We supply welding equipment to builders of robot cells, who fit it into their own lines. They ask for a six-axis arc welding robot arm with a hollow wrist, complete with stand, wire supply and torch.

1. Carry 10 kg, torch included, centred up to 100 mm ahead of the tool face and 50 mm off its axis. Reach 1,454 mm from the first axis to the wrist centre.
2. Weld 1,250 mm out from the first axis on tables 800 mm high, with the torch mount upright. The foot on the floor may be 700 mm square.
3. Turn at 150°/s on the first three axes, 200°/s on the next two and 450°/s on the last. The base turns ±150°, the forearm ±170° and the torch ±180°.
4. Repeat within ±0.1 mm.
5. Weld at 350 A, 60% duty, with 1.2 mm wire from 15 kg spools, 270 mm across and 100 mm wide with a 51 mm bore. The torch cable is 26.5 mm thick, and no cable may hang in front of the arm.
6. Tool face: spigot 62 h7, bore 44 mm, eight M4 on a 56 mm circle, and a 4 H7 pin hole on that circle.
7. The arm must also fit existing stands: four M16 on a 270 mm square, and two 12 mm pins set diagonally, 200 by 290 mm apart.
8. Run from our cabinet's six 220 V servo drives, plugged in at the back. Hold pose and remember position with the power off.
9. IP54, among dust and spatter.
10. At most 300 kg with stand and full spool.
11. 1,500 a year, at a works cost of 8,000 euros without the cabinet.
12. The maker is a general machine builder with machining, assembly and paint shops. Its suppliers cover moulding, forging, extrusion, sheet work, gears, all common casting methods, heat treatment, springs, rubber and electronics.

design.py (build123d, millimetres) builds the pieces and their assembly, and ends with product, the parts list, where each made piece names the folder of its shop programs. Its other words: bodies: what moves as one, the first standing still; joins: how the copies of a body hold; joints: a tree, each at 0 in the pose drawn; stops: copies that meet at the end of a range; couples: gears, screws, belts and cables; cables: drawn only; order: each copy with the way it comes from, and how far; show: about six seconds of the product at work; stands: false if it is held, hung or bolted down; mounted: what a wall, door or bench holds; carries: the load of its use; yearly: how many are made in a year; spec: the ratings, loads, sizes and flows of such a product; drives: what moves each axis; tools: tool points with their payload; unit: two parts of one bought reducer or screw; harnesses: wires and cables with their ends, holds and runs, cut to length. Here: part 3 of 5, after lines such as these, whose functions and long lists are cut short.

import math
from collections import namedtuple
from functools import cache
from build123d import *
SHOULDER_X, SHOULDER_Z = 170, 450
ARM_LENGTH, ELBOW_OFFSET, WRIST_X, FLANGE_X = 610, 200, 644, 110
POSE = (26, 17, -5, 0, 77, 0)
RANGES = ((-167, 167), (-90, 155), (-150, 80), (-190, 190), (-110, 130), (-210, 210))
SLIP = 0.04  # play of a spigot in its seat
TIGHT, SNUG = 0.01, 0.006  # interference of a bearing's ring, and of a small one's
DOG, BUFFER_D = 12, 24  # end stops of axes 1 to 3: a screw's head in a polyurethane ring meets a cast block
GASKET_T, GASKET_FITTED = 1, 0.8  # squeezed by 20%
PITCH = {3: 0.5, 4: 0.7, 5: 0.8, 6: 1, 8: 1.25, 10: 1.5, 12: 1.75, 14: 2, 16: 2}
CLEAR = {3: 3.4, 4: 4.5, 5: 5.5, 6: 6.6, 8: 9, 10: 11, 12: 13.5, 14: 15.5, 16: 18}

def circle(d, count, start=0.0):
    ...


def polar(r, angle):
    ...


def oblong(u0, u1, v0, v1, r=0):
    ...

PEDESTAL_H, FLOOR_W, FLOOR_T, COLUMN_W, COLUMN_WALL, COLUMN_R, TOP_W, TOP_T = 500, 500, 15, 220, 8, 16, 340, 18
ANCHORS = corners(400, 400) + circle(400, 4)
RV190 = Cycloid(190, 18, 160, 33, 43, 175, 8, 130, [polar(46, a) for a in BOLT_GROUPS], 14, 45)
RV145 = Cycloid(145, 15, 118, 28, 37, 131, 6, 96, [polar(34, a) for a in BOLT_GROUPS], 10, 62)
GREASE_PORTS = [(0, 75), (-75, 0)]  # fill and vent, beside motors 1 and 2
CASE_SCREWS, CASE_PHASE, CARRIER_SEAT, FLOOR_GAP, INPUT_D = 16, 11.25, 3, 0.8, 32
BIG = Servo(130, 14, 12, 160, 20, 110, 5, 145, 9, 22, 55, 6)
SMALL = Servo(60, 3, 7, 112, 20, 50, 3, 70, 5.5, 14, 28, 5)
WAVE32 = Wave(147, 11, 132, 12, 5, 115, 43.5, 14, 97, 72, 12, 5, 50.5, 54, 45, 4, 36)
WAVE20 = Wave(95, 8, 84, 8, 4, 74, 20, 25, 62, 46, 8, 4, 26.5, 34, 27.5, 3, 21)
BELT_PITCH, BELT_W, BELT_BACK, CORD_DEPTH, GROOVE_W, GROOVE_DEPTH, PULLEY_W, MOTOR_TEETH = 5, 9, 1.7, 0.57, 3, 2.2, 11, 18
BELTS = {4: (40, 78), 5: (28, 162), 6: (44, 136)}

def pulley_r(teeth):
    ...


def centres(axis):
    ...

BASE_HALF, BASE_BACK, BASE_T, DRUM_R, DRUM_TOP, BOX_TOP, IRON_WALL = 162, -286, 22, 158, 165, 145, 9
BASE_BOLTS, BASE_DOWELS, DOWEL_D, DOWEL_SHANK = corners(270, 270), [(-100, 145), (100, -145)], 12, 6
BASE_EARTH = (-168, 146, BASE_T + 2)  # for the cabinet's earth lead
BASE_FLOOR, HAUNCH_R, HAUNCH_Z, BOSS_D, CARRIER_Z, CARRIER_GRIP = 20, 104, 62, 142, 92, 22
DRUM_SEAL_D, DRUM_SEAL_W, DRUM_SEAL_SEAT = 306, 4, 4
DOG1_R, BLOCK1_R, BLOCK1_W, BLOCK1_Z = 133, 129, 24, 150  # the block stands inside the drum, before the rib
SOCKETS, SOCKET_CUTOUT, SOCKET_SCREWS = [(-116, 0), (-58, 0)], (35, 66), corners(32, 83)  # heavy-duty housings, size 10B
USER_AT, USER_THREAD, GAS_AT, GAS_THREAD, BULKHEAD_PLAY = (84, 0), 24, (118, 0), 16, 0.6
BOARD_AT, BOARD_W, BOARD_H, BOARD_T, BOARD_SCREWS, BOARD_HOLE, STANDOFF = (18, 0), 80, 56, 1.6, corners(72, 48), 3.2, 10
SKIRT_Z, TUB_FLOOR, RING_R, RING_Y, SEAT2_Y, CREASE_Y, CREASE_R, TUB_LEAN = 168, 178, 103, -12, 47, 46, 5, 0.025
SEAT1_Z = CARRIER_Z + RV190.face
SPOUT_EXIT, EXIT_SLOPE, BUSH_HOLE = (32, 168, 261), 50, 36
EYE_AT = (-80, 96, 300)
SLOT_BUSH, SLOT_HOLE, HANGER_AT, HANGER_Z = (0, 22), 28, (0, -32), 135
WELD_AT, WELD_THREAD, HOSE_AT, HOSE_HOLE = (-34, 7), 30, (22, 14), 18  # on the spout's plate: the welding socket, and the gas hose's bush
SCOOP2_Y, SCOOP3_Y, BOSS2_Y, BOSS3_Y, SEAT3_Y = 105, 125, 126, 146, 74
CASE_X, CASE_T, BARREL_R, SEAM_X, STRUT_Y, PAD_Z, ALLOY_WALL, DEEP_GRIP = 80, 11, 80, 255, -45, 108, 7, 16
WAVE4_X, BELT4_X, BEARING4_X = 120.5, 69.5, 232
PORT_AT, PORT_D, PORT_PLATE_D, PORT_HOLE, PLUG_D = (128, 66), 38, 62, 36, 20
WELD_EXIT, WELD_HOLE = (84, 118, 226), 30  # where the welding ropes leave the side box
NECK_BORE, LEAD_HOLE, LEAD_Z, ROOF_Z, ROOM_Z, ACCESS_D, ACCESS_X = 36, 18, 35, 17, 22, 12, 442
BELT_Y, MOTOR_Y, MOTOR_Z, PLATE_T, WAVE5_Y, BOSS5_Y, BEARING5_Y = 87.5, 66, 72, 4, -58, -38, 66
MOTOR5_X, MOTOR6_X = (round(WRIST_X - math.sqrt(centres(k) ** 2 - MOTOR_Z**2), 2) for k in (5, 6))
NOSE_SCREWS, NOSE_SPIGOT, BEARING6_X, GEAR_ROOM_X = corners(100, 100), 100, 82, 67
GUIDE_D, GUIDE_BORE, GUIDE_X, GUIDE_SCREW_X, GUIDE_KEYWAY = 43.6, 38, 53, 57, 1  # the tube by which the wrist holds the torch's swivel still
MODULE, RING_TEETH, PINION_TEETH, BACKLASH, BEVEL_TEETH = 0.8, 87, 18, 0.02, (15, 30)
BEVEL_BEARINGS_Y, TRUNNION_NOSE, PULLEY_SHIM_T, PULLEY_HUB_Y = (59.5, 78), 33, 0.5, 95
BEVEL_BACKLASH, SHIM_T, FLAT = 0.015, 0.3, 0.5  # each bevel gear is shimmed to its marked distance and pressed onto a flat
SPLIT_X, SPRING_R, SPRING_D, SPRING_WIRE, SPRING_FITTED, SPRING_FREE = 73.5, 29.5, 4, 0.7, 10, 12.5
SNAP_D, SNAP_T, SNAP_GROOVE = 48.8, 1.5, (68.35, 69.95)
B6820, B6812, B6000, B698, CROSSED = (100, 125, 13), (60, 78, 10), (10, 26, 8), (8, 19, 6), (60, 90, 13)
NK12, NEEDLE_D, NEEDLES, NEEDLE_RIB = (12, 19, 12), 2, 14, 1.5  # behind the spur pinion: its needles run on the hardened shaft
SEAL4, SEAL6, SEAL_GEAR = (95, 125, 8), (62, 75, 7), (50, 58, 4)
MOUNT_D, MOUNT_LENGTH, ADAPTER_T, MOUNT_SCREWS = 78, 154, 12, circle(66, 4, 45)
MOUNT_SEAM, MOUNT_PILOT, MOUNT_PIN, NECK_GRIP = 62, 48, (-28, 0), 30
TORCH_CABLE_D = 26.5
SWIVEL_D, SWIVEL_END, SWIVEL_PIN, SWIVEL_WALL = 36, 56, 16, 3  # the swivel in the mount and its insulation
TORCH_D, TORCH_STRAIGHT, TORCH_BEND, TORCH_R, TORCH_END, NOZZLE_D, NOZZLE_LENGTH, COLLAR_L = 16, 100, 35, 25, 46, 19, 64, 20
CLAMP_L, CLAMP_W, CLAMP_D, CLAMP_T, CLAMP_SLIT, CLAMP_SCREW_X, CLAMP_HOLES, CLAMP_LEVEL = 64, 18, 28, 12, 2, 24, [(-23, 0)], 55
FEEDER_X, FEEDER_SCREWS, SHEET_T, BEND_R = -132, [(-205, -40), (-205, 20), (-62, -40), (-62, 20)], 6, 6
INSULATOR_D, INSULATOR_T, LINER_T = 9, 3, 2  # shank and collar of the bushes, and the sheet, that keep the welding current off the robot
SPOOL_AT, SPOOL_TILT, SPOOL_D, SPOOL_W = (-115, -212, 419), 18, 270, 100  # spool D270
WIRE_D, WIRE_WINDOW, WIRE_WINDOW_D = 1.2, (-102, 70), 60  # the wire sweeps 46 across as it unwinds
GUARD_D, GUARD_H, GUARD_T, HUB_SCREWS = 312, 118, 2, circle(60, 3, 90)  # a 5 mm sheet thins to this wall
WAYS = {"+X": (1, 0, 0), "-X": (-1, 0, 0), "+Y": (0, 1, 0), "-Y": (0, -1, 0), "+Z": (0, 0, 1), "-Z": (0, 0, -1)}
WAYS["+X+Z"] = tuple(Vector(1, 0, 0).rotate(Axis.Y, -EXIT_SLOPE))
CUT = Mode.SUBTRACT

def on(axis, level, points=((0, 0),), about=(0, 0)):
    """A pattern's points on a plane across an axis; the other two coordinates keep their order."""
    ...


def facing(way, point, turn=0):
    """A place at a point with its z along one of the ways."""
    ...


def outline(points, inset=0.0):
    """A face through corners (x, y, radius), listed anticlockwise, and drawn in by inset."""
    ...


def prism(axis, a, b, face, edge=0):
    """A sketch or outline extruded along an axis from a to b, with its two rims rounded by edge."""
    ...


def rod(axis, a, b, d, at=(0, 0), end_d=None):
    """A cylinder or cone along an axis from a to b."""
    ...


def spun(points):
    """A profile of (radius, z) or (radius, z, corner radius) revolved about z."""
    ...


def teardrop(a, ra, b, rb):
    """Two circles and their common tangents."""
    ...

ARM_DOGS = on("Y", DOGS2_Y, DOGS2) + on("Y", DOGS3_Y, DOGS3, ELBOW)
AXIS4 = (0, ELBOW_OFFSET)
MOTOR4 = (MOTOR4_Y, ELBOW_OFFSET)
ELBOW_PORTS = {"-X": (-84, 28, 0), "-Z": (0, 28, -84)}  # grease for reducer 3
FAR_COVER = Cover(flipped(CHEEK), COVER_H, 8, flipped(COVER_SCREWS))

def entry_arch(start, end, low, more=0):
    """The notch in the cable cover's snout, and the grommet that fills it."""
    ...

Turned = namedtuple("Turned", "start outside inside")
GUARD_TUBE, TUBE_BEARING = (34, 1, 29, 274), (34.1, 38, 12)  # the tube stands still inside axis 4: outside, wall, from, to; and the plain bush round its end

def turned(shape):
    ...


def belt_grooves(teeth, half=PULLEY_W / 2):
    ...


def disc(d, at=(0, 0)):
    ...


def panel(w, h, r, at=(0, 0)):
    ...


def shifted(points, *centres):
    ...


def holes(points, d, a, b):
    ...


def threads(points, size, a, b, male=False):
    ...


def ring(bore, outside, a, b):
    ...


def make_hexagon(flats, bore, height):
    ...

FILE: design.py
def make_shaft_seal(seal):
    r, outer, width = seal[0] / 2, seal[1] / 2, seal[2]
    return spun([(r, 1), (r + 1.5, 0), (r + 1.5, width - 1.5), (outer - 1.2, width - 1.5), (outer - 1.2, 0), (outer, 0), (outer, width), (r + 0.6, width), (r, 1.6)])


def make_o_ring(rv):
    return Solid.make_torus(rv.body / 2 - 0.6, 1)


def servo_sockets(servo):
    """Mouths of the power and the encoder socket, and the way their plugs come out."""
    if servo is BIG:
        return [(-14, servo.frame / 2 + 16, z) for z in (-92, -124)], (-1, 0, 0)
    return [(u, 23, servo.cap - servo.length) for u in (-19, 19)], (0, 0, -1)


def servo_parts(servo):
    """What stands still inside the case: bore, outside, from, to."""
    back = servo.cap - servo.length
    return {"stator": (0.48 * servo.frame + 1, 0.86 * servo.frame, 0.76 * back, 0.16 * back), "brake": (servo.shaft + 1, 0.75 * servo.frame, 0.97 * back, 0.81 * back),
            "encoder": (servo.shaft + 1, 35, back - 14, back - 2)}


def make_servo_part(servo, name):
    return ring(*servo_parts(servo)[name])


def make_servo_case(servo):
    half, cut, back = servo.frame / 2, servo.corner, servo.cap - servo.length
    with BuildPart() as case:
        with BuildSketch(Plane.XY.offset(back)) as frame:
            Rectangle(servo.frame, servo.frame)
            chamfer(frame.vertices(), cut)
        extrude(amount=-back)
        flute = servo.pcd / 2 / math.sqrt(2) - 0.9 * servo.hole
        add([Rot(0, 0, 90 * k) * prism("Z", back, -servo.flange, oblong(flute, servo.frame, flute, servo.frame, 0.8 * servo.hole)) for k in range(4)], mode=CUT)
        for z in (0.8 * back, 0.22 * back):  # joints of the brake housing and the end shield
            add(prism("Z", z, z + 1, panel(2 * servo.frame, 2 * servo.frame, 0) - panel(servo.frame - 1.6, servo.frame - 1.6, 0)), mode=CUT)
        if servo is BIG:
            add([Rot(0, 0, 90 * k) * prism("Z", 0.8 * back, 0.22 * back, oblong(half - 2, half + 1, v - 3, v + 3)) for k in (0, 2) for v in (-27, -9, 9, 27)], mode=CUT)
            add([prism("X", x, -x, oblong(half - 3, y + 12, z - 12, z + 12, 4)) for x, y, z in servo_sockets(servo)[0]])
        add(prism("Z", -servo.length, back + 5, disc(servo.frame * 2 / 3), 3))
        add(rod("Z", 0, servo.spigot, servo.pilot - SLIP))
        holes(circle(servo.pcd, 4, 45), servo.hole, 0, -servo.flange)
        holes([(0, 0)], servo.shaft + 1, servo.spigot, back - 14)
        add([rod("Z", low, high, d) for _, d, low, high in servo_parts(servo).values()], mode=CUT)
    return case.part


def servo_key(servo, play=0.0):
    return prism("Z", 10 - 100 * play, servo.reach, oblong(0, servo.shaft / 2 + 0.4 * servo.key + play, -servo.key / 2, servo.key / 2))


def make_servo_rotor(servo):
    with BuildPart() as rotor:
        back = servo.cap - servo.length
        add([rod("Z", back - 13, servo.reach, servo.shaft), rod("Z", 0.22 * back, 0.7 * back, 0.48 * servo.frame), servo_key(servo)])
        if servo is BIG:
            holes([(0, 0)], 6, servo.reach, servo.reach - 18)
    return rotor.part


def make_cycloid_case(rv):
    with BuildPart() as case:
        add(turned(Turned(-rv.back, [(rv.body - SLIP, 0), (rv.flange, rv.thick), (rv.body, rv.face - 4)], [(rv.carrier + 0.8, rv.face - 4)])))
        add(ring(rv.body - 3.2, rv.body + 1, -8, -5.3), mode=CUT)
        holes(circle(rv.pcd, CASE_SCREWS, CASE_PHASE), CLEAR[rv.screw], 0, rv.thick)
    return case.part


def make_cycloid_carrier(rv):
    with BuildPart() as carrier:
        add(turned(Turned(2 - rv.back, [(rv.carrier - SLIP, rv.face)], [])))
        holes([(0, 0)], INPUT_D + 1, -rv.back, rv.face - 4)
        holes(rv.bolts, rv.bolt, rv.face, rv.face - 23)
    return carrier.part


def make_input_gear():
    with BuildPart() as gear:
        add(turned(Turned(12, [(INPUT_D, BIG.reach + 4), (20, BIG.reach + 18)], [(BIG.shaft, BIG.reach), (CLEAR[6], BIG.reach + 18)])))
        add(servo_key(BIG, 0.2), mode=CUT)
    return gear.part


def make_wave_housing(unit):
    with BuildPart() as case:
        add(turned(Turned(-unit.back, [(unit.body, -unit.thick), (unit.flange, 0), (unit.body - SLIP, unit.face - 4)], [(unit.bore + 8.8, 2), (unit.out + 0.8, unit.face - 4)])))
        holes(circle(unit.pcd, unit.count), CLEAR[unit.screw], 0, -unit.thick)
    return case.part


def make_wave_output(unit):
    with BuildPart() as output:
        add(turned(Turned(2.3, [(unit.out - SLIP, unit.face)], [(unit.bore + 8.8, unit.face - 3), (unit.bore + 14, unit.face)])))
        holes(circle(unit.out_pcd, unit.out_count), unit.out_screw, unit.face, unit.face - 10)
    return output.part


def make_wave_input(unit):
    with BuildPart() as shaft:
        add(turned(Turned(-unit.end, [(unit.end_d, -unit.back - 0.4), (unit.bore + 8, unit.face - 4)], [(unit.bore, unit.face - 4)])))
        holes(circle(unit.end_pcd, 6), unit.end_screw, -unit.end, 5.5 - unit.end)
    return shaft.part

def make_motor_pulley():
    mid = BELT_Y - MOTOR_Y
    with BuildPart() as pulley:
        add(rod("Z", mid - PULLEY_W / 2, mid + PULLEY_W / 2, 2 * pulley_r(MOTOR_TEETH)))
        add([Pos(0, 0, mid) * groove for groove in belt_grooves(MOTOR_TEETH)], mode=CUT)
        add([rod("Z", 7, mid - PULLEY_W / 2, 24), *(rod("Z", mid + s * PULLEY_W / 2, mid + s * (PULLEY_W / 2 + 1), 32) for s in (-1, 1))])
        add([rod("Z", 0, 40, SMALL.shaft), servo_key(SMALL, 0.2), rod("Y", 0, 20, 4, (0, 11))], mode=CUT)
    return pulley.part


def make_belt(axis):
    big, small, span = pulley_r(BELTS[axis][0]), pulley_r(MOTOR_TEETH), centres(axis)
    slant = math.degrees(math.acos((big - small) / span))
    with BuildPart() as belt:
        add(prism("Z", -BELT_W / 2, BELT_W / 2, teardrop((0, 0), big + BELT_BACK, (span, 0), small + BELT_BACK) - teardrop((0, 0), big, (span, 0), small)))
        for s in (-1, 1):  # the teeth of the two free runs
            add([Rot(0, 0, s * slant) * rod("Z", -BELT_W / 2, BELT_W / 2, 2.9, (big - 0.6, -s * run)) for run in range(15, int(span) - 12, BELT_PITCH)])
    return belt.part


def make_bevel_gear(teeth, hub, bore):
    """Module 1, with the apex at the origin and a tooth on x. The hub is (diameter, up to z)."""
    cone, far, pressure = math.atan2(teeth, sum(BEVEL_TEETH) - teeth), math.hypot(*BEVEL_TEETH) / 2, math.radians(20)
    base, root, tip = math.asin(math.sin(cone) * math.cos(pressure)), cone - 1.25 / far, cone + 1 / far

    def unrolled(a):
        return math.acos(math.cos(a) / math.cos(base)) / math.sin(base) - math.acos(math.tan(base) / math.tan(a)) if a > base else 0

    def spot(distance, a):
        return distance * math.sin(a), distance * math.cos(a)

    angles = [root + (tip - root) * k / 4.8 for k in range(6)]
    flank = [(math.tan(a), 90 / teeth + math.degrees(BEVEL_BACKLASH / teeth + unrolled(a) - unrolled(cone))) for a in angles]

    def section(z):
        left, right = ([(*polar(r * z, 180 / teeth + s * h), z) for r, h in flank] for s in (-1, 1))
        beyond = (*polar(1.2 * flank[-1][0] * z, 180 / teeth), z)
        return Wire([Edge.make_spline(left), Edge.make_line(left[-1], beyond), Edge.make_line(beyond, right[-1]), Edge.make_spline(right[::-1]), Edge.make_line(right[0], left[0])])

    gap = Solid.make_loft([section(spot(far - 6, tip + 0.08)[1]), section(spot(far + 1, root)[1])], True)
    toe, heel = spot(far - 5, root - 0.03), spot(far, root - 0.03)
    steps = [p for k, (d, z) in enumerate(hub) for p in ((d / 2, hub[k - 1][1] if k else heel[1]), (d / 2, z))]
    with BuildPart() as gear:
        add(spun([(0, toe[1]), toe, spot(far - 5, tip), spot(far, tip), *([heel] if heel[0] > steps[0][0] else []), *steps, (0, hub[-1][1])]))
        add([Rot(0, 0, 360 * k / teeth) * gap for k in range(teeth)], mode=CUT)
        add(prism("Z", 0, hub[-1][1], disc(bore - TIGHT) & panel(bore, bore + 1, 0, (FLAT, 0))), mode=CUT)
    return gear.part


def make_gear_spring():
    rise = SPRING_FITTED - SPRING_WIRE
    coil = Edge.make_helix(rise / 7, rise, (SPRING_D - SPRING_WIRE) / 2, (0, 0, -rise / 2))
    return Solid.sweep(Plane(coil @ 0, z_dir=coil % 0) * disc(SPRING_WIRE), coil, is_frenet=True)


def make_snap_ring():
    return Solid.revolve(Plane.XZ * outline(oblong(SNAP_D / 2, SNAP_D / 2 + 2.3, -SNAP_T, 0)), 350, Axis.Z)


def make_locating_pin(diamond):
    r, shank = DOWEL_D / 2 - 0.01, DOWEL_SHANK / 2 + TIGHT
    with BuildPart() as pin:
        add(spun([(0, -9), (shank, -9), (shank, 0), (r, 0), (r, 12), (r - 1.6, 18), (0, 18)]))
        if diamond:
            add(prism("Z", -9, 18, [(4.4, 0), (0, 8.2), (-4.4, 0), (0, -8.2)]), mode=Mode.INTERSECT)
    return pin.part


def make_face_seal(bore, outside, body, height, flare):
    """A V-ring as fitted, with its lip against a face at height."""
    r, rim = bore / 2, outside / 2
    return spun([(r, 0), (rim, 0), (rim, body), (r + 1.6, body), (rim + flare, height - 0.6), (rim + flare, height), (rim + flare - 1, height), (r, body + 0.4)])


def make_heavy_socket():
    with BuildPart() as socket:
        add([prism("Z", 0, 4, panel(43, 93, 4)), prism("Z", 0, 29, panel(43, 73, 5))])
        add([prism("Z", 0, 30, panel(34.2, 64.2, 3)), prism("Z", 0, 2, panel(38.2, 70.2, 3))], mode=CUT)
        add([prism("X", s * 21.5 - 2, s * 21.5 + 2, oblong(-32, 32, 16, 40, 5)) for s in (-1, 1)])  # locking levers
        holes(SOCKET_SCREWS, CLEAR[4], 0, 4)
    return socket.part


def make_contact_insert(d, columns, rows):
    with BuildPart() as insert:
        add([prism("Z", -10, 12, panel(34, 64, 3)), prism("Z", 0, 2, panel(38, 70, 3)), prism("Z", 12, 26, panel(27, 52, 2))])
        holes([(d * (2 * u + 1 - columns), 3 * (2 * v + 1 - rows)) for u in range(columns) for v in range(rows)], d, 16, 26)
    return insert.part


def make_bulkhead(thread, head, bore, passage):
    """A socket or union that a nut holds in the connector plate."""
    return turned(Turned(-20, [(thread, 0), (head, 6), (head - 6, 18)], [(passage, 2), (bore, 18)]))


def clip_eye(d):
    return d / 2 + 10, 0, d / 2 + 2


def make_p_clip(d):
    x, _, z = clip_eye(d)
    with BuildPart() as clip:
        add([prism("Z", 0, 2, oblong(-7, x, -7.5, 7.5, 2)), rod("Y", -7.5, 7.5, d + 3.9, (x, z))])
        add([rod("Y", -8, 8, d, (x, z + 0.05)), rod("Z", 0, 2, CLEAR[6])], mode=CUT)
    return clip.part


def make_hanger(d, reach):
    """A clamp on a tapped stem; the cable runs along y."""
    with BuildPart() as clamp:
        add([rod("Z", 0, reach, 12), rod("Y", -8, 8, d + 5, (0, reach))])
        add([rod("Y", -8, 8, d, (0, reach)), rod("Z", 0, reach, 6)], mode=CUT)
    return clamp.part


def make_stud_clamp(d, reach):
    """The same on a stem with a stud."""
    with BuildPart() as clamp:
        add([rod("Z", -8, 0, 6), rod("Z", 0, reach, 12), rod("Y", -8, 8, d + 5, (0, reach))])
        add(rod("Y", -8, 8, d, (0, reach)), mode=CUT)
    return clamp.part


def make_entry_grommet():
    with BuildPart() as grommet:
        add(entry_arch(-1, 9, 0, 0.3))
        add(rod("Y", -1, 9, SLEEVE_D + 0.4, (0, clip_eye(SLEEVE_D)[2] - GASKET_FITTED)), mode=CUT)
    return grommet.part


def make_bush(hole, bore, length):
    """Drawn before it is squeezed into its hole; what comes out behind the wall swells into a lip."""
    return turned(Turned(-length, [(hole + 0.8, 0), (hole + 3, 3)], [(bore, 3)] if bore else []))


def make_insulating_bush():
    return turned(Turned(0.2 - SHEET_T - LINER_T, [(INSULATOR_D, 0), (18, INSULATOR_T)], [(6.2, INSULATOR_T)]))


def make_grease_plug():
    with BuildPart() as plug:
        add(turned(Turned(-7, [(6, 0), (10, 3)], [])))
        with BuildSketch(Plane.XY.offset(3)):
            RegularPolygon(1.5, 6, major_radius=False)
        extrude(amount=-3.5, mode=CUT)
    return plug.part


def make_lock_nut():
    with BuildPart() as nut:
        add([make_hexagon(10, 6, 5.2), spun([(3, 5.2), (4.7, 5.2), (4, 7), (3, 7)])])
    return nut.part


def make_eye_bolt():
    with BuildPart() as bolt:
        add([rod("Z", -20, 0, 12), rod("Z", 0, 10, 30, end_d=22), Solid.make_torus(21, 6, Plane.XZ.shift_origin((0, 0, 28)))])
    return bolt.part


def make_collision_mount():
    r = MOUNT_D / 2
    with BuildPart() as mount:
        add(spun([(SWIVEL_D / 2, 3.5), (MOUNT_PILOT / 2, 3.5), (MOUNT_PILOT / 2, 0), (r, 0), (r, 58), (r - 3, 58), (r - 3, MOUNT_SEAM), (SWIVEL_D / 2, MOUNT_SEAM)]))
        add([Rot(0, 0, 90 * k) * prism("Z", 5, 56, oblong(36.5, 50, -4.5, 4.5, 4)) for k in range(4)], mode=CUT)
        add([Rot(0, 0, 45 + 90 * k) * prism("Z", 5, MOUNT_SEAM, oblong(28.5, 50, -4.5, 4.5, 4)) for k in range(4)], mode=CUT)
        holes(MOUNT_SCREWS, CLEAR[4], 0, 5)
        holes([MOUNT_PIN], 4 + SLIP, 0, 8)
    return mount.part


def make_mount_head():
    r, bore = MOUNT_D / 2, TORCH_D / 2 + SWIVEL_WALL
    with BuildPart() as head:
        add(spun([(bore, MOUNT_SEAM), (r - 3, MOUNT_SEAM), (r - 3, 78, 3), (r - 6, 82), (r - 5, 88, 2), (r - 9, 92), (r - 8, 98, 2), (r - 12, 108, 3), (21, 110), (21, 138),
                  (17, 142), (17, MOUNT_LENGTH, 3), (TORCH_D / 2, MOUNT_LENGTH), (TORCH_D / 2, MOUNT_LENGTH - NECK_GRIP), (bore, MOUNT_LENGTH - NECK_GRIP)]))
        holes(circle(46, 10), 7, 116, 142)  # the flutes of the collet nut
    return head.part


def make_mount_liner():
    """It keeps the welding current off the mount's housing, and so off the robot."""
    end, wall = MOUNT_LENGTH - NECK_GRIP, 2 * SWIVEL_WALL
    return turned(Turned(4, [(SWIVEL_D, MOUNT_SEAM), (TORCH_D + wall, end)], [(SWIVEL_PIN + 0.4, 8), (SWIVEL_D - wall, SWIVEL_END), (TORCH_D, end)]))


def make_swivel_socket():
    """It turns with the torch. Its contact bands, gas seal and the switch's two slip rings are left out."""
    end = MOUNT_LENGTH - NECK_GRIP
    return turned(Turned(14, [(SWIVEL_D - 2 * SWIVEL_WALL, SWIVEL_END), (TORCH_D, end)], [(SWIVEL_PIN + 0.1, SWIVEL_END - 6), (4, end)]))


def make_swivel_spindle():
    """The torch cable ends in it, gripped by its collar, and it stays still while axis 6 turns."""
    return turned(Turned(-40, [(34, -2), (SWIVEL_PIN, 8.1), (26, 13.9), (SWIVEL_PIN, SWIVEL_END - 6.2)], [(TORCH_CABLE_D + 0.5, -14), (4, SWIVEL_END - 6.2)]))


def make_swivel_guide():
    start = GUIDE_X - FLANGE_X - ADAPTER_T
    with BuildPart() as guide:
        add(spun([(GUIDE_BORE / 2, start, 2), (GUIDE_D / 2, start, 0.5), (GUIDE_D / 2, 3), (SWIVEL_PIN / 2, 3), (SWIVEL_PIN / 2, -2), (GUIDE_BORE / 2, -2)]))
        add(prism("Z", start, start + 8, oblong(-2.1, 2.1, GUIDE_D / 2 - GUIDE_KEYWAY, GUIDE_D)), mode=CUT)
    return guide.part


TORCH_KNEE = Pos(TORCH_R, 0, TORCH_STRAIGHT) * Rot(0, TORCH_BEND, 0) * Pos(-TORCH_R, 0, 0)


def make_torch_neck():
    with BuildPart() as neck:
        add(turned(Turned(-NECK_GRIP, [(TORCH_D, CLAMP_LEVEL + CLAMP_T), (TORCH_D + 4, TORCH_STRAIGHT)], [(4, TORCH_STRAIGHT)])))
        add(Solid.revolve(Pos(0, 0, TORCH_STRAIGHT) * (disc(TORCH_D) - disc(4)).faces()[0], TORCH_BEND, Axis((TORCH_R, 0, TORCH_STRAIGHT), (0, 1, 0))))
        add(TORCH_KNEE * turned(Turned(0, [(TORCH_D, TORCH_END + 20), (7, TORCH_END + 42), (6, TORCH_END + NOZZLE_LENGTH)], [(4, TORCH_END + 40), (1.4, TORCH_END + NOZZLE_LENGTH)])))
        add([TORCH_KNEE * rod(axis, -5, 5, 2.5, (0, TORCH_END + level)) for axis, level in (("X", 28), ("Y", 33))], mode=CUT)  # the gas leaves into the nozzle
    return neck.part


def make_gas_nozzle():
    return spun([(TORCH_D / 2, 0), (NOZZLE_D / 2, 0), (NOZZLE_D / 2, 34, 60), (6.8, NOZZLE_LENGTH), (5.6, NOZZLE_LENGTH), (TORCH_D / 2, 34)])


FEEDER_FOOT, VALVE_AT = PAD_Z + SHEET_T + LINER_T - ELBOW_OFFSET, (98, -38)
ROLL_D, ROLL_X, ROLL_Z, KNOB_X, PIVOT_AT, BLOCK_X, BLOCK_Z, LEVER_Z = 30, 21, 15.5, 56, (10, 44), 70, 17, 48  # each stands twice, before and behind the feeder's middle
FEEDER_MOTOR_SCREWS, TERMINAL_AT, WELD_LUG_T, WELD_LUG_L, OUTLET_X, INLET_L = circle(116, 4), (86, 30, 10), 5, 65, 100, 42
FEEDER_TAPS = [*((6, (x, 0, BLOCK_Z), "-Z", 12) for x in (-KNOB_X, KNOB_X)), (10, (*VALVE_AT, FEEDER_FOOT + 10), "-Z", 9), (10, (-BLOCK_X, 0, 0), "+X", 10),
               *((4, p, "+Y", 10) for p in on("Y", -74, FEEDER_MOTOR_SCREWS))]
OUTLET_TAPS = [(16, (OUTLET_X, 0, 0), "-X", 13), (10, TERMINAL_AT, "-Z", 20)]


def tap_holes(taps):
    add([Solid.make_cylinder(d / 2, depth, Plane(mouth, z_dir=WAYS[into])) for d, mouth, into, depth in taps], mode=CUT)


def tap_threads(taps):
    return [{"male": False, "d": d, "pitch": PITCH[d], "from": mouth, "to": list(Vector(mouth) + Vector(WAYS[into]) * depth)} for d, mouth, into, depth in taps]


def make_feeder_frame():
    """A round gear case on a foot. The rolls lie in a dish on its face, between the inlet's and the outlet's block."""
    with BuildPart() as frame:
        add(prism("Z", FEEDER_FOOT, FEEDER_FOOT + 10, [(-84, -52, 6), (112, -52, 6), (112, 8, 6), (82, 8, 6), (82, 32, 6), (-84, 32, 6)]))
        add(facing("+Y", (0, 0, 0), 90) * spun([(0, -74), (69, -74, 3), (69, -60, 5), (57, -55, 3), (57, -44, 3), (66, -39, 7), (66, -10, 2), (0, -10)]))
        add(prism("Y", -50, -14, [(-56, FEEDER_FOOT + 4), (56, FEEDER_FOOT + 4), (32, -42), (-32, -42)]))
        add(facing("+Y", (0, 0, 0), -90) * spun([(57, -11), (63.5, -11), (62.5, 8, 2), (58, 8, 2)]) & prism("Y", -20, 20, oblong(-70, 70, -70, -4)))
        add([rod("Y", -11, 5, 10), rod("Y", -11, 2, 24, (0, -42)), rod("Y", -11, 6, 12, (0, -42))])  # middle guide, hub of the drive pinion
        for s in (-1, 1):
            pivot = (s * PIVOT_AT[0], PIVOT_AT[1])
            add(prism("Y", -16, 11, oblong(*sorted((s * 42, s * BLOCK_X)), -BLOCK_Z, BLOCK_Z, 8), 2.5))
            add([rod("Y", -11, 7, 10, (s * ROLL_X, -ROLL_Z)), rod("Y", -11, 10, 8, pivot), rod("Y", 9.7, 12, 12, pivot)])
        add([rod("X", -90, 110, 3), rod("X", BLOCK_X - 9, BLOCK_X, 12), rod("Y", -74, -66, 90)], mode=CUT)
        tap_holes(FEEDER_TAPS)
        holes(shifted(FEEDER_SCREWS, (-FEEDER_X, 0)), CLEAR[6], FEEDER_FOOT, FEEDER_FOOT + 10)
    return frame.part


def make_feed_roll():
    """Grooved for the wire, with the fluted cap that holds it on."""
    r = ROLL_D / 2
    with BuildPart() as roll:
        add(spun([(5.05, -9.7), (r, -9.7), (r, -0.8), (r - 0.6, 0), (r, 0.8), (r, 6, 0.8), (11, 6), (11, 16, 1.5), (0, 16), (0, 7.3), (5.05, 7.3)]))
        holes(circle(24, 12), 4, 8, 16)
    return roll.part


def make_pressure_arm():
    """It swings on its pin, straddles its roll, and is forked for the knob's stem."""
    with BuildPart() as arm:
        add(prism("Y", -9.5, 9.5, [(2, 36, 4), (13, 36, 3), (14, 8.5, 6.5), (28, 8.5, 6.5), (32, 37, 6), (66, 37, 3), (66, LEVER_Z, 2), (44, LEVER_Z, 10), (30, 52, 10), (2, 52, 7)], 1))
        add([rod("Y", -6.3, 6.3, ROLL_D + 3, (ROLL_X, ROLL_Z)), rod("Y", -10, 10, 8.1, PIVOT_AT), prism("Z", 30, 60, oblong(KNOB_X - 3.3, 80, -3.3, 3.3, 3))], mode=CUT)
        add(rod("Y", -9.8, 9.8, 8, (ROLL_X, ROLL_Z)))
    return arm.part


def make_pressure_roll():
    return turned(Turned(-6, [(2 * ROLL_Z - WIRE_D, 6)], [(8.1, 6)]))


def make_outlet_block():
    with BuildPart() as block:
        add(facing("+X", (0, 0, 0)) * turned(Turned(BLOCK_X - 9, [(12, BLOCK_X), (30, OUTLET_X)], [(3, OUTLET_X)])))
        add(prism("Z", -10, TERMINAL_AT[2], [(73, 9), (99, 9), (99, 44, 12), (73, 44, 12)]))
        tap_holes(OUTLET_TAPS)
    return block.part


def make_inlet_fitting():
    with BuildPart() as fitting:
        add(turned(Turned(-9, [(10, 0), (14, 16), (18, 30), (14, INLET_L)], [(3, INLET_L)])))
        add(make_hexagon(17, 12, 8))
    return fitting.part


def make_feeder_motor():
    with BuildPart() as motor:
        add(spun([(0, -8), (44.9, -8), (44.9, 0), (65, 0), (65, 12), (61, 12), (61, 56, 8), (50, 60), (48, 82, 6), (0, 82)]))
        add([Rot(0, 0, 90 * k) * prism("Z", 5, 70, oblong(53, 80, -5, 5, 4)) for k in range(4)], mode=CUT)
        holes(FEEDER_MOTOR_SCREWS, CLEAR[4], 0, 5)
    return motor.part


def make_pressure_knob():
    collar = LEVER_Z - BLOCK_Z
    return spun([(0, -10), (3, -10), (3, collar), (7, collar), (7, collar + 3), (4.5, collar + 3), (4.5, collar + 10), (8.5, collar + 13), (11, collar + 46, 3), (0, collar + 46)])


def make_gas_valve():
    with BuildPart() as valve:
        add([prism("Z", 0, 20, panel(22, 22, 2)), rod("Y", 0, 40, 20, (0, 10.5)), rod("Z", -8, 26, 10)])
        add([rod("Z", 10, 26, 5), rod("Y", 0, -12, 4, (0, 12))], mode=CUT)
    return valve.part


def make_cable_connector():
    """A screw clamps the torch cable's power pin in it. Once it is undone, the plug is drawn forward through axis 4."""
    with BuildPart() as socket:
        add(turned(Turned(-12, [(16, 0), (34, 28)], [(3, 6), (16, 28)])))
        add(rod("X", 0, 18, 6, (0, 19)), mode=CUT)
    return socket.part


def make_torch_plug():
    return turned(Turned(6, [(16 - SLIP, 28.5), (28, 50)], [(3, 50)]))


def make_cable_lug():
    with BuildPart() as lug:
        add([prism("Z", 0, WELD_LUG_T, oblong(-13, 13, -13, 30, 6)), rod("Y", 24, WELD_LUG_L, 18.5, (0, 9))])
        holes([(0, 0)], 10.5, 0, WELD_LUG_T)
    return lug.part


def make_conduit_inlet():
    return spun([(1.5, -18), (6, -18), (6, 0), (14, 0), (14, 10), (12, 12), (12, 70), (7.5, 160), (5.6, 160), (5.6, 150), (1.5, 150)])


def make_spool_spindle():
    with BuildPart() as spindle:
        add([rod("Z", 0, 14, 80), rod("Z", 0, SPOOL_W, 20), rod("Z", SPOOL_W, SPOOL_W + 12, 32)])  # the brake's collar keeps the hub on
        holes(HUB_SCREWS, 8, 0, 13)
    return spindle.part


def make_spool_hub():
    return spun([(10.1, 14), (42, 14), (42, 17), (25, 17), (25, SPOOL_W + 33), (0, SPOOL_W + 33), (0, SPOOL_W + 13), (17, SPOOL_W + 13), (17, SPOOL_W), (10.1, SPOOL_W)])


def make_hub_nut():
    with BuildPart() as nut:
        add(ring(50, 84, 0, 16))
        holes(circle(94, 8), 20, 3, 16)
    return nut.part


def make_spool():
    r = SPOOL_D / 2
    with BuildPart() as spool:
        add(spun([(25.25, 0), (r, 0), (r, 6), (85, 6), (85, SPOOL_W - 6), (r, SPOOL_W - 6), (r, SPOOL_W), (25.25, SPOOL_W)]))
        add([Rot(0, 0, 20 * k) * prism("Z", SPOOL_W - 3, SPOOL_W, [polar(72, -8), polar(r - 6, -9), polar(r - 6, 9), polar(72, 8)]) for k in range(18)], mode=CUT)
        add(ring(88, 132, 20, SPOOL_W), mode=CUT)
    return spool.part


# ---------------------------------------------------------------- list of pieces

BLUE, BLACK = "#1270c4 paint", "#1c1c20 paint"
IRON, DUCTILE_IRON, STEEL, ALLOY_STEEL, CASE_STEEL, STAINLESS = "cast iron", "cast iron EN-GJS-400-15", "mild steel S235", "alloy steel 42CrMo4", "case-hardening steel 16MnCr5", "stainless steel 304"
CAST_ALLOY, ALUMINIUM, STRONG_ALLOY = "aluminium A356", "aluminium 6061-T6", "aluminium 7075-T6"
MADE = {
    (STEEL, "#55585c paint"): ["Floor plate", "Column", "Top plate"],
    (IRON, BLUE): ["Base", "Lower arm"],
    (DUCTILE_IRON, BLUE): ["Turntable"],
    (CAST_ALLOY, BLUE): ["Elbow housing", "Belt cover", "Cable cover", "Forearm", "Near cheek cover", "Far cheek cover", "Wrist body"],
    (STEEL, BLUE): ["Connector plate"],
    (STEEL, BLACK): ["Spout plate", "Slot cover", "Port plate", "Feeder bracket", "Spool bracket"],
    (STEEL, "zinc steel"): ["Motor plate", "Zero mark"],
    (ALLOY_STEEL, "blackened steel"): ["Axis 4 spindle", "Axis 5 hub", "Trunnion", "Bevel shaft", "Ring gear", "Split gear", "Tool flange"],
    (CASE_STEEL, "blackened steel"): ["Pinion shaft"],
    (STRONG_ALLOY, "#303036 paint"): ["Nose plate"],
    (STRONG_ALLOY, "aluminium"): ["Torch adapter"],
    (STAINLESS, "stainless steel"): ["Guard tube"],
    ("acetal (POM)", "black plastic"): ["Tube bush"],
    ("PC V0", "black plastic"): ["Feeder liner"],
    (ALUMINIUM, "aluminium"): ["Axis 4 pulley", "Axis 5 pulley", "Axis 6 pulley", "Bearing spacer", "Neck clamp", "Neck bracket"],
    ("rubber", "black rubber"): ["Cheek gasket", "Belt gasket", "Cable gasket", "Panel gasket", "Slot gasket"],
    ("PETG", "clear"): ["Spool guard"],
    ("FR4", "green"): ["Battery board"],
}
PIECES = {name: {"folder": name.lower().replace(" ", "_"), "material": material, "finish": finish} for (material, finish), names in MADE.items() for name in names}


def buy(what, *parts):
    """A bought unit and its parts: name, material, finish, grams and threads."""
    for name, material, finish, grams, *tapped_holes in parts:
        PIECES[name] = {"bought": what, "material": material, "finish": finish, "grams": grams, **({"threads": tapped_holes[0]} if tapped_holes else {})}


buy("AC servo motor, 130 frame, 220 V 2 kW, 7.7 N m at 2500 rpm, 3500 rpm at most, IP65, with 24 V brake, absolute encoder, M23 and M17 sockets",
    ("Large motor", "aluminium", BLACK, 1500), ("Large stator", "electrical steel", "copper", 2600), ("Large brake", "steel", "grey steel", 750), ("Large encoder", "PC", "black plastic", 20),
    ("Large rotor", "steel", "bright steel", 1900, threads([(0, 0)], 6, BIG.reach, BIG.reach - 18)))
buy("AC servo motor, 60 frame, 220 V 200 W, 0.64 N m, 6000 rpm, IP65, with 24 V brake, absolute encoder, M-coded and A-coded M12 sockets",
    ("Small motor", "aluminium", "#2c2d31 paint", 320), ("Small stator", "electrical steel", "copper", 500), ("Small brake", "steel", "grey steel", 160), ("Small encoder", "PC", "black plastic", 20),
    ("Small rotor", "steel", "bright steel", 300))
# The compact type carries nearly twice the torque of the standard type of its diameter and mass: 784 and 245 N m rated, 1960 and 612 at starts and stops
for label, rv, torque, grams in (("190", RV190, 780, 4400), ("145", RV145, 245, 2200)):
    buy(f"two-stage cycloidal reducer, compact type, {label} across, 120 to 1, {torque} N m, with main bearings, lip seal and input gear",
        (f"Reducer {label} case", "alloy steel", BLUE, grams), (f"Reducer {label} carrier", "alloy steel", "bright steel", grams, threads(rv.bolts, rv.bolt, rv.face, rv.face - 23)),
        (f"Input gear {label}", "alloy steel", "bright steel", 200))
    buy(f"O-ring {rv.body - 4} x 2, NBR", (f"O-ring {label}", "rubber NBR", "black rubber", 2))
for label, wave, data, grams in (("32", WAVE32, "50 to 1, 76 N m", (3570, 530, 260)), ("20", WAVE20, "80 to 1, 34 N m", (870, 390, 120))):
    buy(f"strain wave reducer, sealed hollow-shaft unit size {label} with crossed roller bearing, {data}",
        (f"Wave {label} housing", "alloy steel", "grey steel", grams[0]),
        (f"Wave {label} output", "bearing steel", "bright steel", grams[1], threads(circle(wave.out_pcd, wave.out_count), wave.out_screw, wave.face, wave.face - 10)),
        (f"Wave {label} input", "alloy steel", "bright steel", grams[2], threads(circle(wave.end_pcd, 6), wave.end_screw, -wave.end, 5.5 - wave.end)))
for label, kind, sizes, grams in (("Spindle", "sealed ball bearing 6820", B6820, 310), ("Trunnion", "sealed ball bearing 6812", B6812, 100), ("Flange", "crossed roller bearing", CROSSED, 250)):
    buy(kind + ", %d x %d x %d" % sizes, *((f"{label} bearing {side}", "bearing steel", "ground steel", grams * share) for side, share in (("outer", 0.58), ("inner", 0.42))))
PIECES |= {f"{label} bearing {side}": {"bought": f"BEARING {size}"} for label, size in (("Bevel", 6000), ("Pinion", 698)) for side in ("outer", "inner")}
buy("needle roller bearing NK 12/12, %d x %d x %d" % NK12, ("Needle bearing ring", "bearing steel", "ground steel", 9), ("Needle bearing needles", "bearing steel", "bright steel", 3))
for label, sizes in (("Spindle seal", SEAL4), ("Flange seal", SEAL6), ("Gear seal", SEAL_GEAR)):
    buy("rotary shaft seal %d x %d x %d, NBR" % sizes, (label, "rubber NBR", "black rubber", sizes[0] // 4))
for axis, (_, teeth) in BELTS.items():
    buy(f"timing belt HTD 5M, 9 wide, endless, {teeth * BELT_PITCH} long", (f"Axis {axis} belt", "rubber", "black rubber", teeth // 6))
buy("timing pulley HTD 5M, 18 teeth, 9 mm belt, bore 14, keyway", ("Motor pulley", "aluminium", "aluminium", 20, [{"male": False, "d": 4, "pitch": 0.7, "from": [0, 12, 11], "to": [0, 7, 11]}]))
buy("hardened and ground bevel gear of a matched pair, module 1, 15 teeth, bore 6 with a flat", ("Bevel pinion", "hardened steel", "blackened steel", 5))
buy("hardened and ground bevel gear of a matched pair, module 1, 30 teeth, bore 8 with a flat", ("Bevel wheel", "hardened steel", "blackened steel", 26))
for label, sizes, grams in (("Pinion", "6 x 12", 0.2), ("Wheel", "8 x 11", 0.1)):
    buy(f"shim ring {sizes}, picked from 0.1 to 0.5 thick", (f"{label} shim", "spring steel", "bright steel", grams))
buy(f"shim ring 10 x 14 x {PULLEY_SHIM_T}", ("Pulley shim", "spring steel", "bright steel", 0.3))
buy(f"compression spring, wire {SPRING_WIRE}, {SPRING_D} across, {SPRING_FREE} free, 12 N/mm", ("Gear spring", "spring steel", "bright steel", 0.2))
buy("snap ring SW 50 for shafts", ("Snap ring", "spring steel", "blackened steel", 4))
PIECES["Snap ring"]["flexible"] = True
buy(f"plastic plain bush {GUARD_TUBE[0]} x {TUBE_BEARING[1]} x {TUBE_BEARING[2]}", ("Tube bearing", "acetal (POM)", "grey plastic", 4))
buy(f"axial lip seal {DRUM_SEAL_D - DRUM_SEAL_W} x {DRUM_SEAL_D + DRUM_SEAL_W} x 8, NBR", ("Drum seal", "rubber NBR", "black rubber", 25))
buy("polyurethane buffer ring 18 x 24 x 12, 95 Shore A", ("Stop buffer", "TPU", "black rubber", 3))
buy("locating pin DIN 6321 B 12, round", ("Base dowel", "hardened steel", "ground steel", 16))
buy("locating pin DIN 6321 C 12, diamond", ("Diamond pin", "hardened steel", "ground steel", 11))
buy("parallel key DIN 6885 3 x 3 x 8", ("Key", "steel C45", "bright steel", 0.5))
buy("heavy-duty bulkhead housing, size 10B, with flange seal and locking levers", ("Socket housing", "aluminium", "light grey paint", 110))
buy("heavy-duty modular insert, size 10B: a frame with first-make PE and three modules of 3 x 40 A + 4 x 10 A, 690 V", ("Power insert", "PC", "grey plastic", 90))
buy("heavy-duty crimp insert, size 10B, 42 contacts, 250 V 10 A", ("Contact insert", "PC", "grey plastic", 50))
buy("insulated welding panel socket, 500 A, with a clamp for 70 to 95 mm2 of ropes in one ferrule, and nut",
    ("Welding socket", "PA6", "black plastic", 150, [{"male": True, "d": WELD_THREAD, "pitch": 1.5, "from": [0, 0, 0], "to": [0, 0, -20]}]),
    ("Welding socket nut", "PA6", "black plastic", 4, [{"male": False, "d": WELD_THREAD, "pitch": 1.5, "from": [0, 0, 0], "to": [0, 0, 6]}]))
buy("crimp lug DIN 46235 10-95 with shrink sleeve", ("Cable lug", "copper", "zinc steel", 65))
buy("sealed round panel socket, 6 poles, 10 A, with nut", ("Feeder socket", "PA6", "black plastic", 20, [{"male": True, "d": USER_THREAD, "pitch": 1.5, "from": [0, 0, 0], "to": [0, 0, -20]}]),
    ("Socket nut", "PA6", "black plastic", 3, [{"male": False, "d": USER_THREAD, "pitch": 1.5, "from": [0, 0, 0], "to": [0, 0, 6]}]))
buy("push-in bulkhead union for 6 mm hose, with nut", ("Gas union", "brass", "nickel", 40, [{"male": True, "d": GAS_THREAD, "pitch": 1, "from": [0, 0, 0], "to": [0, 0, -20]}]),
    ("Union nut", "brass", "nickel", 5, [{"male": False, "d": GAS_THREAD, "pitch": 1, "from": [0, 0, 0], "to": [0, 0, 6]}]))
buy("hexagon standoff M3 x 10, female", ("Standoff", "brass", "brass", 2, threads([(0, 0)], 3, 0, STANDOFF)))
TRUNK_D, SLEEVE_D, PORT_BUNDLE_D, WRIST_BUNDLE_D, WELD_D = 18, 28, 11, 9, 24  # the harness: in the base, up the arm with the welding ropes, beyond; the ropes alone
HOSE_D, HOSE_CONDUIT = 12, 8  # the corrugated conduit that keeps spatter off the gas hose, and its bore
buy(f"split cable bush {TORCH_CABLE_D} x 32 x 14", ("Torch bush", "rubber NBR", "black rubber", 5))
for d in (TRUNK_D, SLEEVE_D, HOSE_D, WRIST_BUNDLE_D):
    buy(f"cushioned P-clip for {d} mm, M6", (f"P-clip {d}", "steel", "zinc steel", d // 2 + 2))
buy(f"cushioned hanger clamp for {TRUNK_D} mm, with M6 stem", (f"Hanger clamp {TRUNK_D}", "steel", "zinc steel", 38, threads([(0, 0)], 6, 0, 14)))
buy(f"cushioned hanger clamp for {HOSE_D} mm, with M6 stud", ("Stud clamp", "steel", "zinc steel", 40, threads([(0, 0)], 6, 0, -8, True)))
buy(f"split entry grommet for {SLEEVE_D} mm", ("Entry grommet", "rubber NBR", "black rubber", 12))
for label, hole in (("Slot", SLOT_HOLE), ("Spout", BUSH_HOLE), ("Port", PORT_HOLE), ("Spindle", LEAD_HOLE), ("Hose", HOSE_HOLE), ("Rope", WELD_HOLE)):
    buy(f"split cable bush for a hole of {hole}", (f"{label} bush", "rubber NBR", "black rubber", hole // 4))
WASHER_T, LUG_T, ANCHOR_H = 0.7, 0.8, 44
buy("serrated lock washer DIN 6798 A 6.4", ("Earth lock washer", "spring steel", "zinc steel", 0.4))
buy("insulating shoulder bush for M6, glass-filled nylon", ("Insulating bush", "PA6-GF30", "black plastic", 1))
buy("chemical anchor M16", ("Anchor stud", "steel", "zinc steel", 70, threads([(0, 0)], 16, ANCHOR_H, 0, True)))  # it goes on 125 into the concrete
buy("collar screw plug M6 with captive sealing ring", ("Grease plug", "steel", "zinc steel", 3, threads([(0, 0)], 6, 0, -7, True)))
buy("rubber hole plug 20, blue", ("Hole plug", "rubber NBR", "#1270c4 rubber", 4))
buy("rubber hole plug 12", ("Access plug", "rubber NBR", "black rubber", 1))
buy("eye bolt DIN 580 M12", ("Eye bolt", "steel", "zinc steel", 170, threads([(0, 0)], 12, 0, -20, True)))
buy("torch collision mount for hollow wrists, with an insulated endless swivel for 350 A, gas and two signals, and a 24 V stop switch; its lock ring holds the head on the base",
    ("Collision mount", "aluminium", BLACK, 480), ("Mount head", "aluminium", BLACK, 340), ("Lock ring", "aluminium", "#b3202c paint", 30), ("Mount liner", "PA6-GF30", "black plastic", 45),
    ("Swivel socket", "brass", "brass", 290), ("Swivel spindle", "brass", "brass", 150), ("Swivel guide", "PA6-GF30", "black plastic", 40))
buy("rear plug of the torch cable: brass power pin in an insulating body, with an M8 socket for the switch's pair", ("Torch plug", "PA6-GF30", "black plastic", 60))
buy("MIG robot torch neck 350 A, air-cooled, 35 degrees, in an insulating jacket, with contact tip, nozzle holder and gas nozzle",
    ("Torch neck", "copper", "#26262a plastic", 330), ("Nozzle holder", "brass", "brass", 14), ("Gas nozzle", "copper", "nickel", 40))
buy("four-roll wire feed unit with 24 V 80 W pancake gear motor and 24 V gas valve", ("Feeder motor", "steel", BLACK, 1900), ("Feeder frame", "aluminium", "aluminium", 1250, tap_threads(FEEDER_TAPS)),
    ("Feed roll", "hardened steel", "bright steel", 100), ("Pressure roll", "hardened steel", "blackened steel", 60), ("Pressure arm", "aluminium", "aluminium", 45),
    ("Pressure knob", "PA6", "black plastic", 30, threads([(0, 0)], 6, 0, -10, True)),
    ("Outlet block", "brass", "brass", 260, tap_threads(OUTLET_TAPS)), ("Inlet fitting", "brass", "brass", 75, threads([(0, 0)], 10, 0, -9, True)),
    ("Torch connector", "brass", "brass", 190, threads([(0, 0)], 16, 0, -12, True) + [{"male": False, "d": 6, "pitch": 1, "from": [17, 0, 19], "to": [7.5, 0, 19]}]),
    ("Gas valve", "brass", "black plastic", 110, threads([(0, 0)], 10, 0, -8, True)))
buy("insulating wire conduit end with bend guard and M12 stud", ("Conduit inlet", "PA6-GF30", "black plastic", 70, threads([(0, 0)], 12, 0, -18, True)))
buy("spool hub for 51 mm bores, with friction brake and nut", ("Spool spindle", "steel", BLACK, 600, threads(HUB_SCREWS, 8, 0, 13)),
    ("Spool hub", "PA6", "black plastic", 200, [{"male": True, "d": 50, "pitch": 3, "from": [0, 0, SPOOL_W + 17], "to": [0, 0, SPOOL_W + 33]}]),
    ("Hub nut", "PA6", "black plastic", 50, [{"male": False, "d": 50, "pitch": 3, "from": [0, 0, 0], "to": [0, 0, 16]}]))
buy("spool of copper-coated welding wire 1.2 mm, 15 kg, D270", ("Spool", "PS", "#24252b plastic", 700), ("Welding wire", "steel", "copper", 15000))
PIECES |= {"Set screw": {"bought": "ISO4026 M4x5"}, "Keeper screw": {"bought": "ISO7380 M4x8"}, "Conduit nut": {"bought": "ISO4032 M12"}, "Tool dowel": {"bought": "ISO2338 4x12"}, "Neck dowel": {"bought": "ISO2338 6x16"},
           "Motor washer": {"bought": "ISO7089 M4"}, "Terminal washer": {"bought": "ISO7089 M10"}, "Lock nut": {"bought": "ISO7040 M6"}, "Anchor washer": {"bought": "ISO7089 M16"}, "Anchor nut": {"bought": "ISO4032 M16"},
           "Earth screw": {"bought": "ISO4762 M6x10", "finish": "zinc steel"}, "Earth stud": {"bought": "ISO4762 M6x16", "finish": "zinc steel"}}


# ---------------------------------------------------------------- places, in the order of assembly

# Screws go in with a sealing thread locker. The faces of motors 1 to 4, port plate, neck, nose plate and trunnion get
# flange sealant, and the wrist's gears are packed with grease; none of these is a piece
F1 = Pos(0, 0, PEDESTAL_H)
F0 = F1 * Rot(0, 0, -POSE[0])

F2 = F1 * Pos(SHOULDER_X, 0, SHOULDER_Z) * Rot(0, POSE[1], 0)
F3 = F2 * Pos(0, 0, ARM_LENGTH) * Rot(0, POSE[2], 0)
F4 = F3 * Pos(0, 0, ELBOW_OFFSET) * Rot(POSE[3], 0, 0)
F5 = F4 * Pos(WRIST_X, 0, 0) * Rot(0, POSE[4], 0)
F6 = F5 * Rot(POSE[5], 0, 0)
ALONG_X, ALONG_Y = facing("+X", (0, 0, 0)), facing("+Y", (0, 0, 0))
PLACES, BODIES, JOINS, JOINTS, ORDER = {}, {"frame": []}, [], [], [[]]


def spot(frame, *point):
    return [round(v, 3) for v in (frame * Pos(*point)).position]


def way(frame, *vector):
    return [round(v, 5) for v in ((frame * Pos(*vector)).position - frame.position).normalized()]


def copy(piece, body, place):
    PLACES.setdefault(piece, []).append(place)
    BODIES.setdefault(body, []).append(f"{piece}-{len(PLACES[piece])}")
    return BODIES[body][-1]


def step(names, place, travel):
    """Puts copies in along the z of a place: from above, or from below if travel is negative."""
    ORDER[-1].append({"put": names, **({"from": way(place, 0, 0, travel), "travel": abs(travel)} if ORDER[-1] else {})})
    return names


def put(piece, body, place, travel=40):
    return step([copy(piece, body, place)], place, travel)[0]


def put_unit(parts, place, travel=40):
    return step([copy(piece, body, place) for piece, body in parts.items()], place, travel)


def screws(size, length, body, place, level, points, side=1, sideways=0, reach=1):
    """Reach: the way through an access hole. Sideways: how far they come in from the pattern's outside, where something stands over them."""
    piece = f"Screw M{size}x{length}"
    PIECES[piece] = {"bought": f"ISO4762 M{size}x{length}", "finish": "blackened steel"}
    names = [copy(piece, body, place * Pos(*point, level) * Rot(90 - 90 * side, 0, 0)) for point in points]
    if not sideways:
        return step(names, place, side * (length + reach))
    for name, point in zip(names, points):
        ORDER[-1].append({"put": [name], "path": [[(length + 1) * v for v in way(place, 0, 0, side)], [sideways * v for v in way(place, *point, 0)]]})


def motor_screws(length, body, place, level, points):
    """M4 from below, on washers that bridge the slots and wide holes in which a belt is tensioned."""
    step([copy("Motor washer", body, place * Pos(*point, level - 0.8)) for point in points], place, -5)
    screws(4, length, body, place, level - 0.8, points, -1)


def come_by(index, frame, *legs):
    """Gives a step a way round corners, told from its seat outward."""
    ORDER[-1][index] = {"put": ORDER[-1][index]["put"], "path": [[round(math.hypot(*leg) * v, 3) for v in way(frame, *leg)] for leg in legs]}


def bench():
    """Starts a group that is built aside."""
    ORDER.append([])


def mount(name, place, travel):
    steps = ORDER.pop()
    ORDER[-1].append({"group": name, "steps": steps})
    step(["@" + name], place, travel)


def join(a, b, how="press"):
    # Shaft seals and dowels are sold with their oversize, and drawn as fitted
    JOINS.append([a, b, how])


def hinge(name, fixed, moving, place, **more):
    JOINTS.append({"name": name, "type": "hinge", "on": fixed, "moves": moving, "at": spot(place, 0, 0, 0), "axis": way(place, 0, 0, 1), **more})


def bearing(label, outer_body, inner_body, place, travel):
    return put_unit({f"{label} bearing outer": outer_body, f"{label} bearing inner": inner_body}, place, travel)


def clip(d, body, place):
    name = put(f"P-clip {d}", body, place, 12)
    screws(6, 10, body, place, 2, [(0, 0)])
    return {"by": name, "after": name, "at": spot(place, *clip_eye(d)), "along": way(place, 0, 1, 0)}


def hanger(d, reach, body, place, sheet):
    """A clamp on the near side of a plate, screwed from the far side."""
    name = put(f"Hanger clamp {d}", body, place, 12)
    screws(6, 16, body, place, -sheet, [(0, 0)], -1)
    return {"by": name, "after": name, "at": spot(place, 0, 0, reach), "along": way(place, 0, 1, 0)}


def stop_dog(body, place):
    screw = screws(DOG, 20, body, place, 0, [(0, 0)])[0]
    join(put("Stop buffer", body, place, 14), screw)


def earth_point(body, place, sheet=0):
    """A serrated washer bites through the paint under the lug. A casting is tapped; a sheet gets a stud and a nut."""
    stud = sheet and put("Earth stud", body, place * facing("-Z", (0, 0, -sheet)), 17)
    washer = put("Earth lock washer", body, place, 14)
    top = put("Lock nut" if sheet else "Earth screw", body, place * Pos(0, 0, WASHER_T + LUG_T), 12)
    return {"on": stud or top, "after": "@connector plate" if sheet else washer, "by": "ring M6", "at": spot(place, 0, 0, WASHER_T), "out": way(place, 0, 1, 0), "row": way(place, 0, 0, 1)}


def grease_plugs(body, place, points):
    step([copy("Grease plug", body, place * Pos(point)) for point in points], place, 8)


def bush(piece, body, place, holder, depth):
    name = put(piece, body, place, 22)
    join(name, holder)
    return {"by": name, "after": name, "at": spot(place, 0, 0, -depth), "along": way(place, 0, 0, 1)}


def cycloid(n, label, rv, case_body, carrier_body, place):
    bench()
    put_unit({f"Reducer {label} case": case_body, f"Reducer {label} carrier": carrier_body}, place)
    put(f"O-ring {label}", case_body, place * Pos(0, 0, -6.65), -40)
    mount(f"reducer {n}", place, 60)
    screws(rv.screw, 35 if rv is RV190 else 30, case_body, place, rv.thick, circle(rv.pcd, CASE_SCREWS, CASE_PHASE))


def servo_motor(size, n, body, place):
    put_unit({**{f"{size} {part}": body for part in ("motor", "stator", "brake", "encoder")}, f"{size} rotor": f"rotor {n}"}, place)
    hinge(f"motor {n}", body, f"rotor {n}", place)


def large_motor(n, label, body, place):
    bench()
    servo_motor("Large", n, body, place)
    put(f"Input gear {label}", f"rotor {n}", place, 50)
    screws(6, 30, f"rotor {n}", place, BIG.reach + 18, [(0, 0)])
    mount(f"motor {n}", place, -100)
    screws(8, 22, body, place, -BIG.flange, circle(BIG.pcd, 4, 45), -1)


def small_motor(n, body, place):
    servo_motor("Small", n, body, place)
    put("Motor pulley", f"rotor {n}", place)
    put("Set screw", f"rotor {n}", place * facing("+Y", (0, SMALL.shaft / 2 + 5, 11)), 8)


def close(piece, body, cover, place, seal=None):
    if seal:
        put(seal, body, place * (facing("-Z", (0, 0, GASKET_T)) if cover is FAR_COVER else Pos()), cover.height + 10)
        place *= Pos(0, 0, GASKET_FITTED)
    put(piece, body, place, cover.height + 10)
    screws(4, cover.grip + 9, body, place, cover.grip, cover.screws)


def belt(n, body, place):
    ORDER[-1].append({"put": [copy(f"Axis {n} belt", body, place)], "in_place": "wound"})  # it is slipped on from the side and tensioned by shifting the motor


LINKS = ["frame", "turntable", "lower arm", "elbow", "forearm", "wrist", "flange"]
PIVOTS = [F1 * Pos(0, 0, SEAT1_Z), F2 * facing("+Y", (0, SEAT2_Y, 0)), F3 * facing("+Y", (0, SEAT3_Y, 0)),
          F4 * facing("+X", (WAVE4_X, 0, 0)), F5 * facing("+Y", (0, WAVE5_Y, 0)), F6 * facing("+X", (BEARING6_X, 0, 0))]
for k, pivot in enumerate(PIVOTS):
    hinge(f"axis {k + 1}", LINKS[k], LINKS[k + 1], pivot, range=[limit - POSE[k] for limit in RANGES[k]])
HOLDS, EARTHS = {}, {}

# Pedestal
put("Floor plate", "frame", F0 * Pos(0, 0, -PEDESTAL_H))
join(put("Column", "frame", F0 * Pos(0, 0, FLOOR_T - PEDESTAL_H)), "Floor plate-1", "weld")
join(put("Top plate", "frame", F0 * Pos(0, 0, -TOP_T)), "Column-1", "weld")
for piece, level in (("Anchor stud", 0), ("Anchor washer", FLOOR_T), ("Anchor nut", FLOOR_T + 3)):
    step([copy(piece, "frame", F0 * Pos(*point, level - PEDESTAL_H)) for point in ANCHORS], F0, 50)
for piece, (u, v) in zip(("Base dowel", "Diamond pin"), BASE_DOWELS):
    join(put(piece, "frame", F0 * Plane((u, v, 0), (u, v, 0), (0, 0, 1)).location), "Top plate-1")

# Axis 1
bench()
put("Turntable", "turntable", F1)
cycloid(1, "190", RV190, "turntable", "frame", F1 * facing("-Z", (0, 0, SEAT1_Z)))
PLACES["Reducer 190 carrier"][-1] = F0 * facing("-Z", (0, 0, SEAT1_Z))
stop_dog("turntable", F1 * facing("-Z", (DOG1_R, 0, SKIRT_Z)))
bench()
put("Base", "frame", F0)
join(put("Drum seal", "frame", F0 * Pos(0, 0, DRUM_TOP - DRUM_SEAL_SEAT)), "Base-1")
mount("base", F0, -120)
screws(14, 40, "frame", F0, CARRIER_Z - CARRIER_GRIP, RV190.bolts, -1)
mount("foot", F0, 60)
screws(16, 45, "frame", F0, BASE_T + 1, BASE_BOLTS, sideways=90)
MOTORS = {1: F1 * facing("-Z", (0, 0, SEAT1_Z + RV190.motor)), 2: F1 * facing("+Y", (SHOULDER_X, SEAT2_Y - RV190.motor, SHOULDER_Z)), 3: F3 * facing("+Y", (0, SEAT3_Y - RV145.motor, 0), 180),
          4: F3 * facing("-X", (CASE_X + CASE_T, *MOTOR4)), 5: F4 * facing("-Y", (MOTOR5_X, -MOTOR_Y, MOTOR_Z)), 6: F4 * facing("+Y", (MOTOR6_X, MOTOR_Y, MOTOR_Z), 180)}
large_motor(1, "190", "turntable", MOTORS[1])
grease_plugs("turntable", F1 * Pos(0, 0, SEAT1_Z + RV190.motor), GREASE_PORTS)
put("Earth lock washer", "frame", F0 * Pos(BASE_EARTH))
put("Earth screw", "frame", F0 * Pos(BASE_EARTH) * Pos(0, 0, WASHER_T))
put("Eye bolt", "turntable", F1 * Pos(EYE_AT))

# Axis 2
cycloid(2, "190", RV190, "turntable", "lower arm", F1 * facing("+Y", (SHOULDER_X, SEAT2_Y, SHOULDER_Z)))
PLACES["Reducer 190 carrier"][-1] = PIVOTS[1]
large_motor(2, "190", "turntable", MOTORS[2])
grease_plugs("turntable", F1 * facing("-Y", (SHOULDER_X, SEAT2_Y - RV190.motor, SHOULDER_Z)), GREASE_PORTS)
bench()
put("Lower arm", "lower arm", F2)
for point in ARM_DOGS:
    stop_dog("lower arm", F2 * facing("-Y", point))
mount("lower arm", PIVOTS[1], 60)
screws(14, 40, "lower arm", PIVOTS[1], RV190.face + CARRIER_GRIP, RV190.bolts)

# Elbow with the drives of axes 3 and 4
bench()
put("Elbow housing", "elbow", F3)
cycloid(3, "145", RV145, "elbow", "lower arm", PIVOTS[2])
PLACES["Reducer 145 carrier"][-1] = ARM_HEAD = F2 * facing("+Y", (0, SEAT3_Y, ARM_LENGTH))
large_motor(3, "145", "elbow", MOTORS[3])
for up, mouth in ELBOW_PORTS.items():
    grease_plugs("elbow", F3 * facing(up, mouth), [(0, 0)])
BARREL, SPIN4 = F3 * facing("+X", (0, *AXIS4)), F4 * ALONG_X
bench()
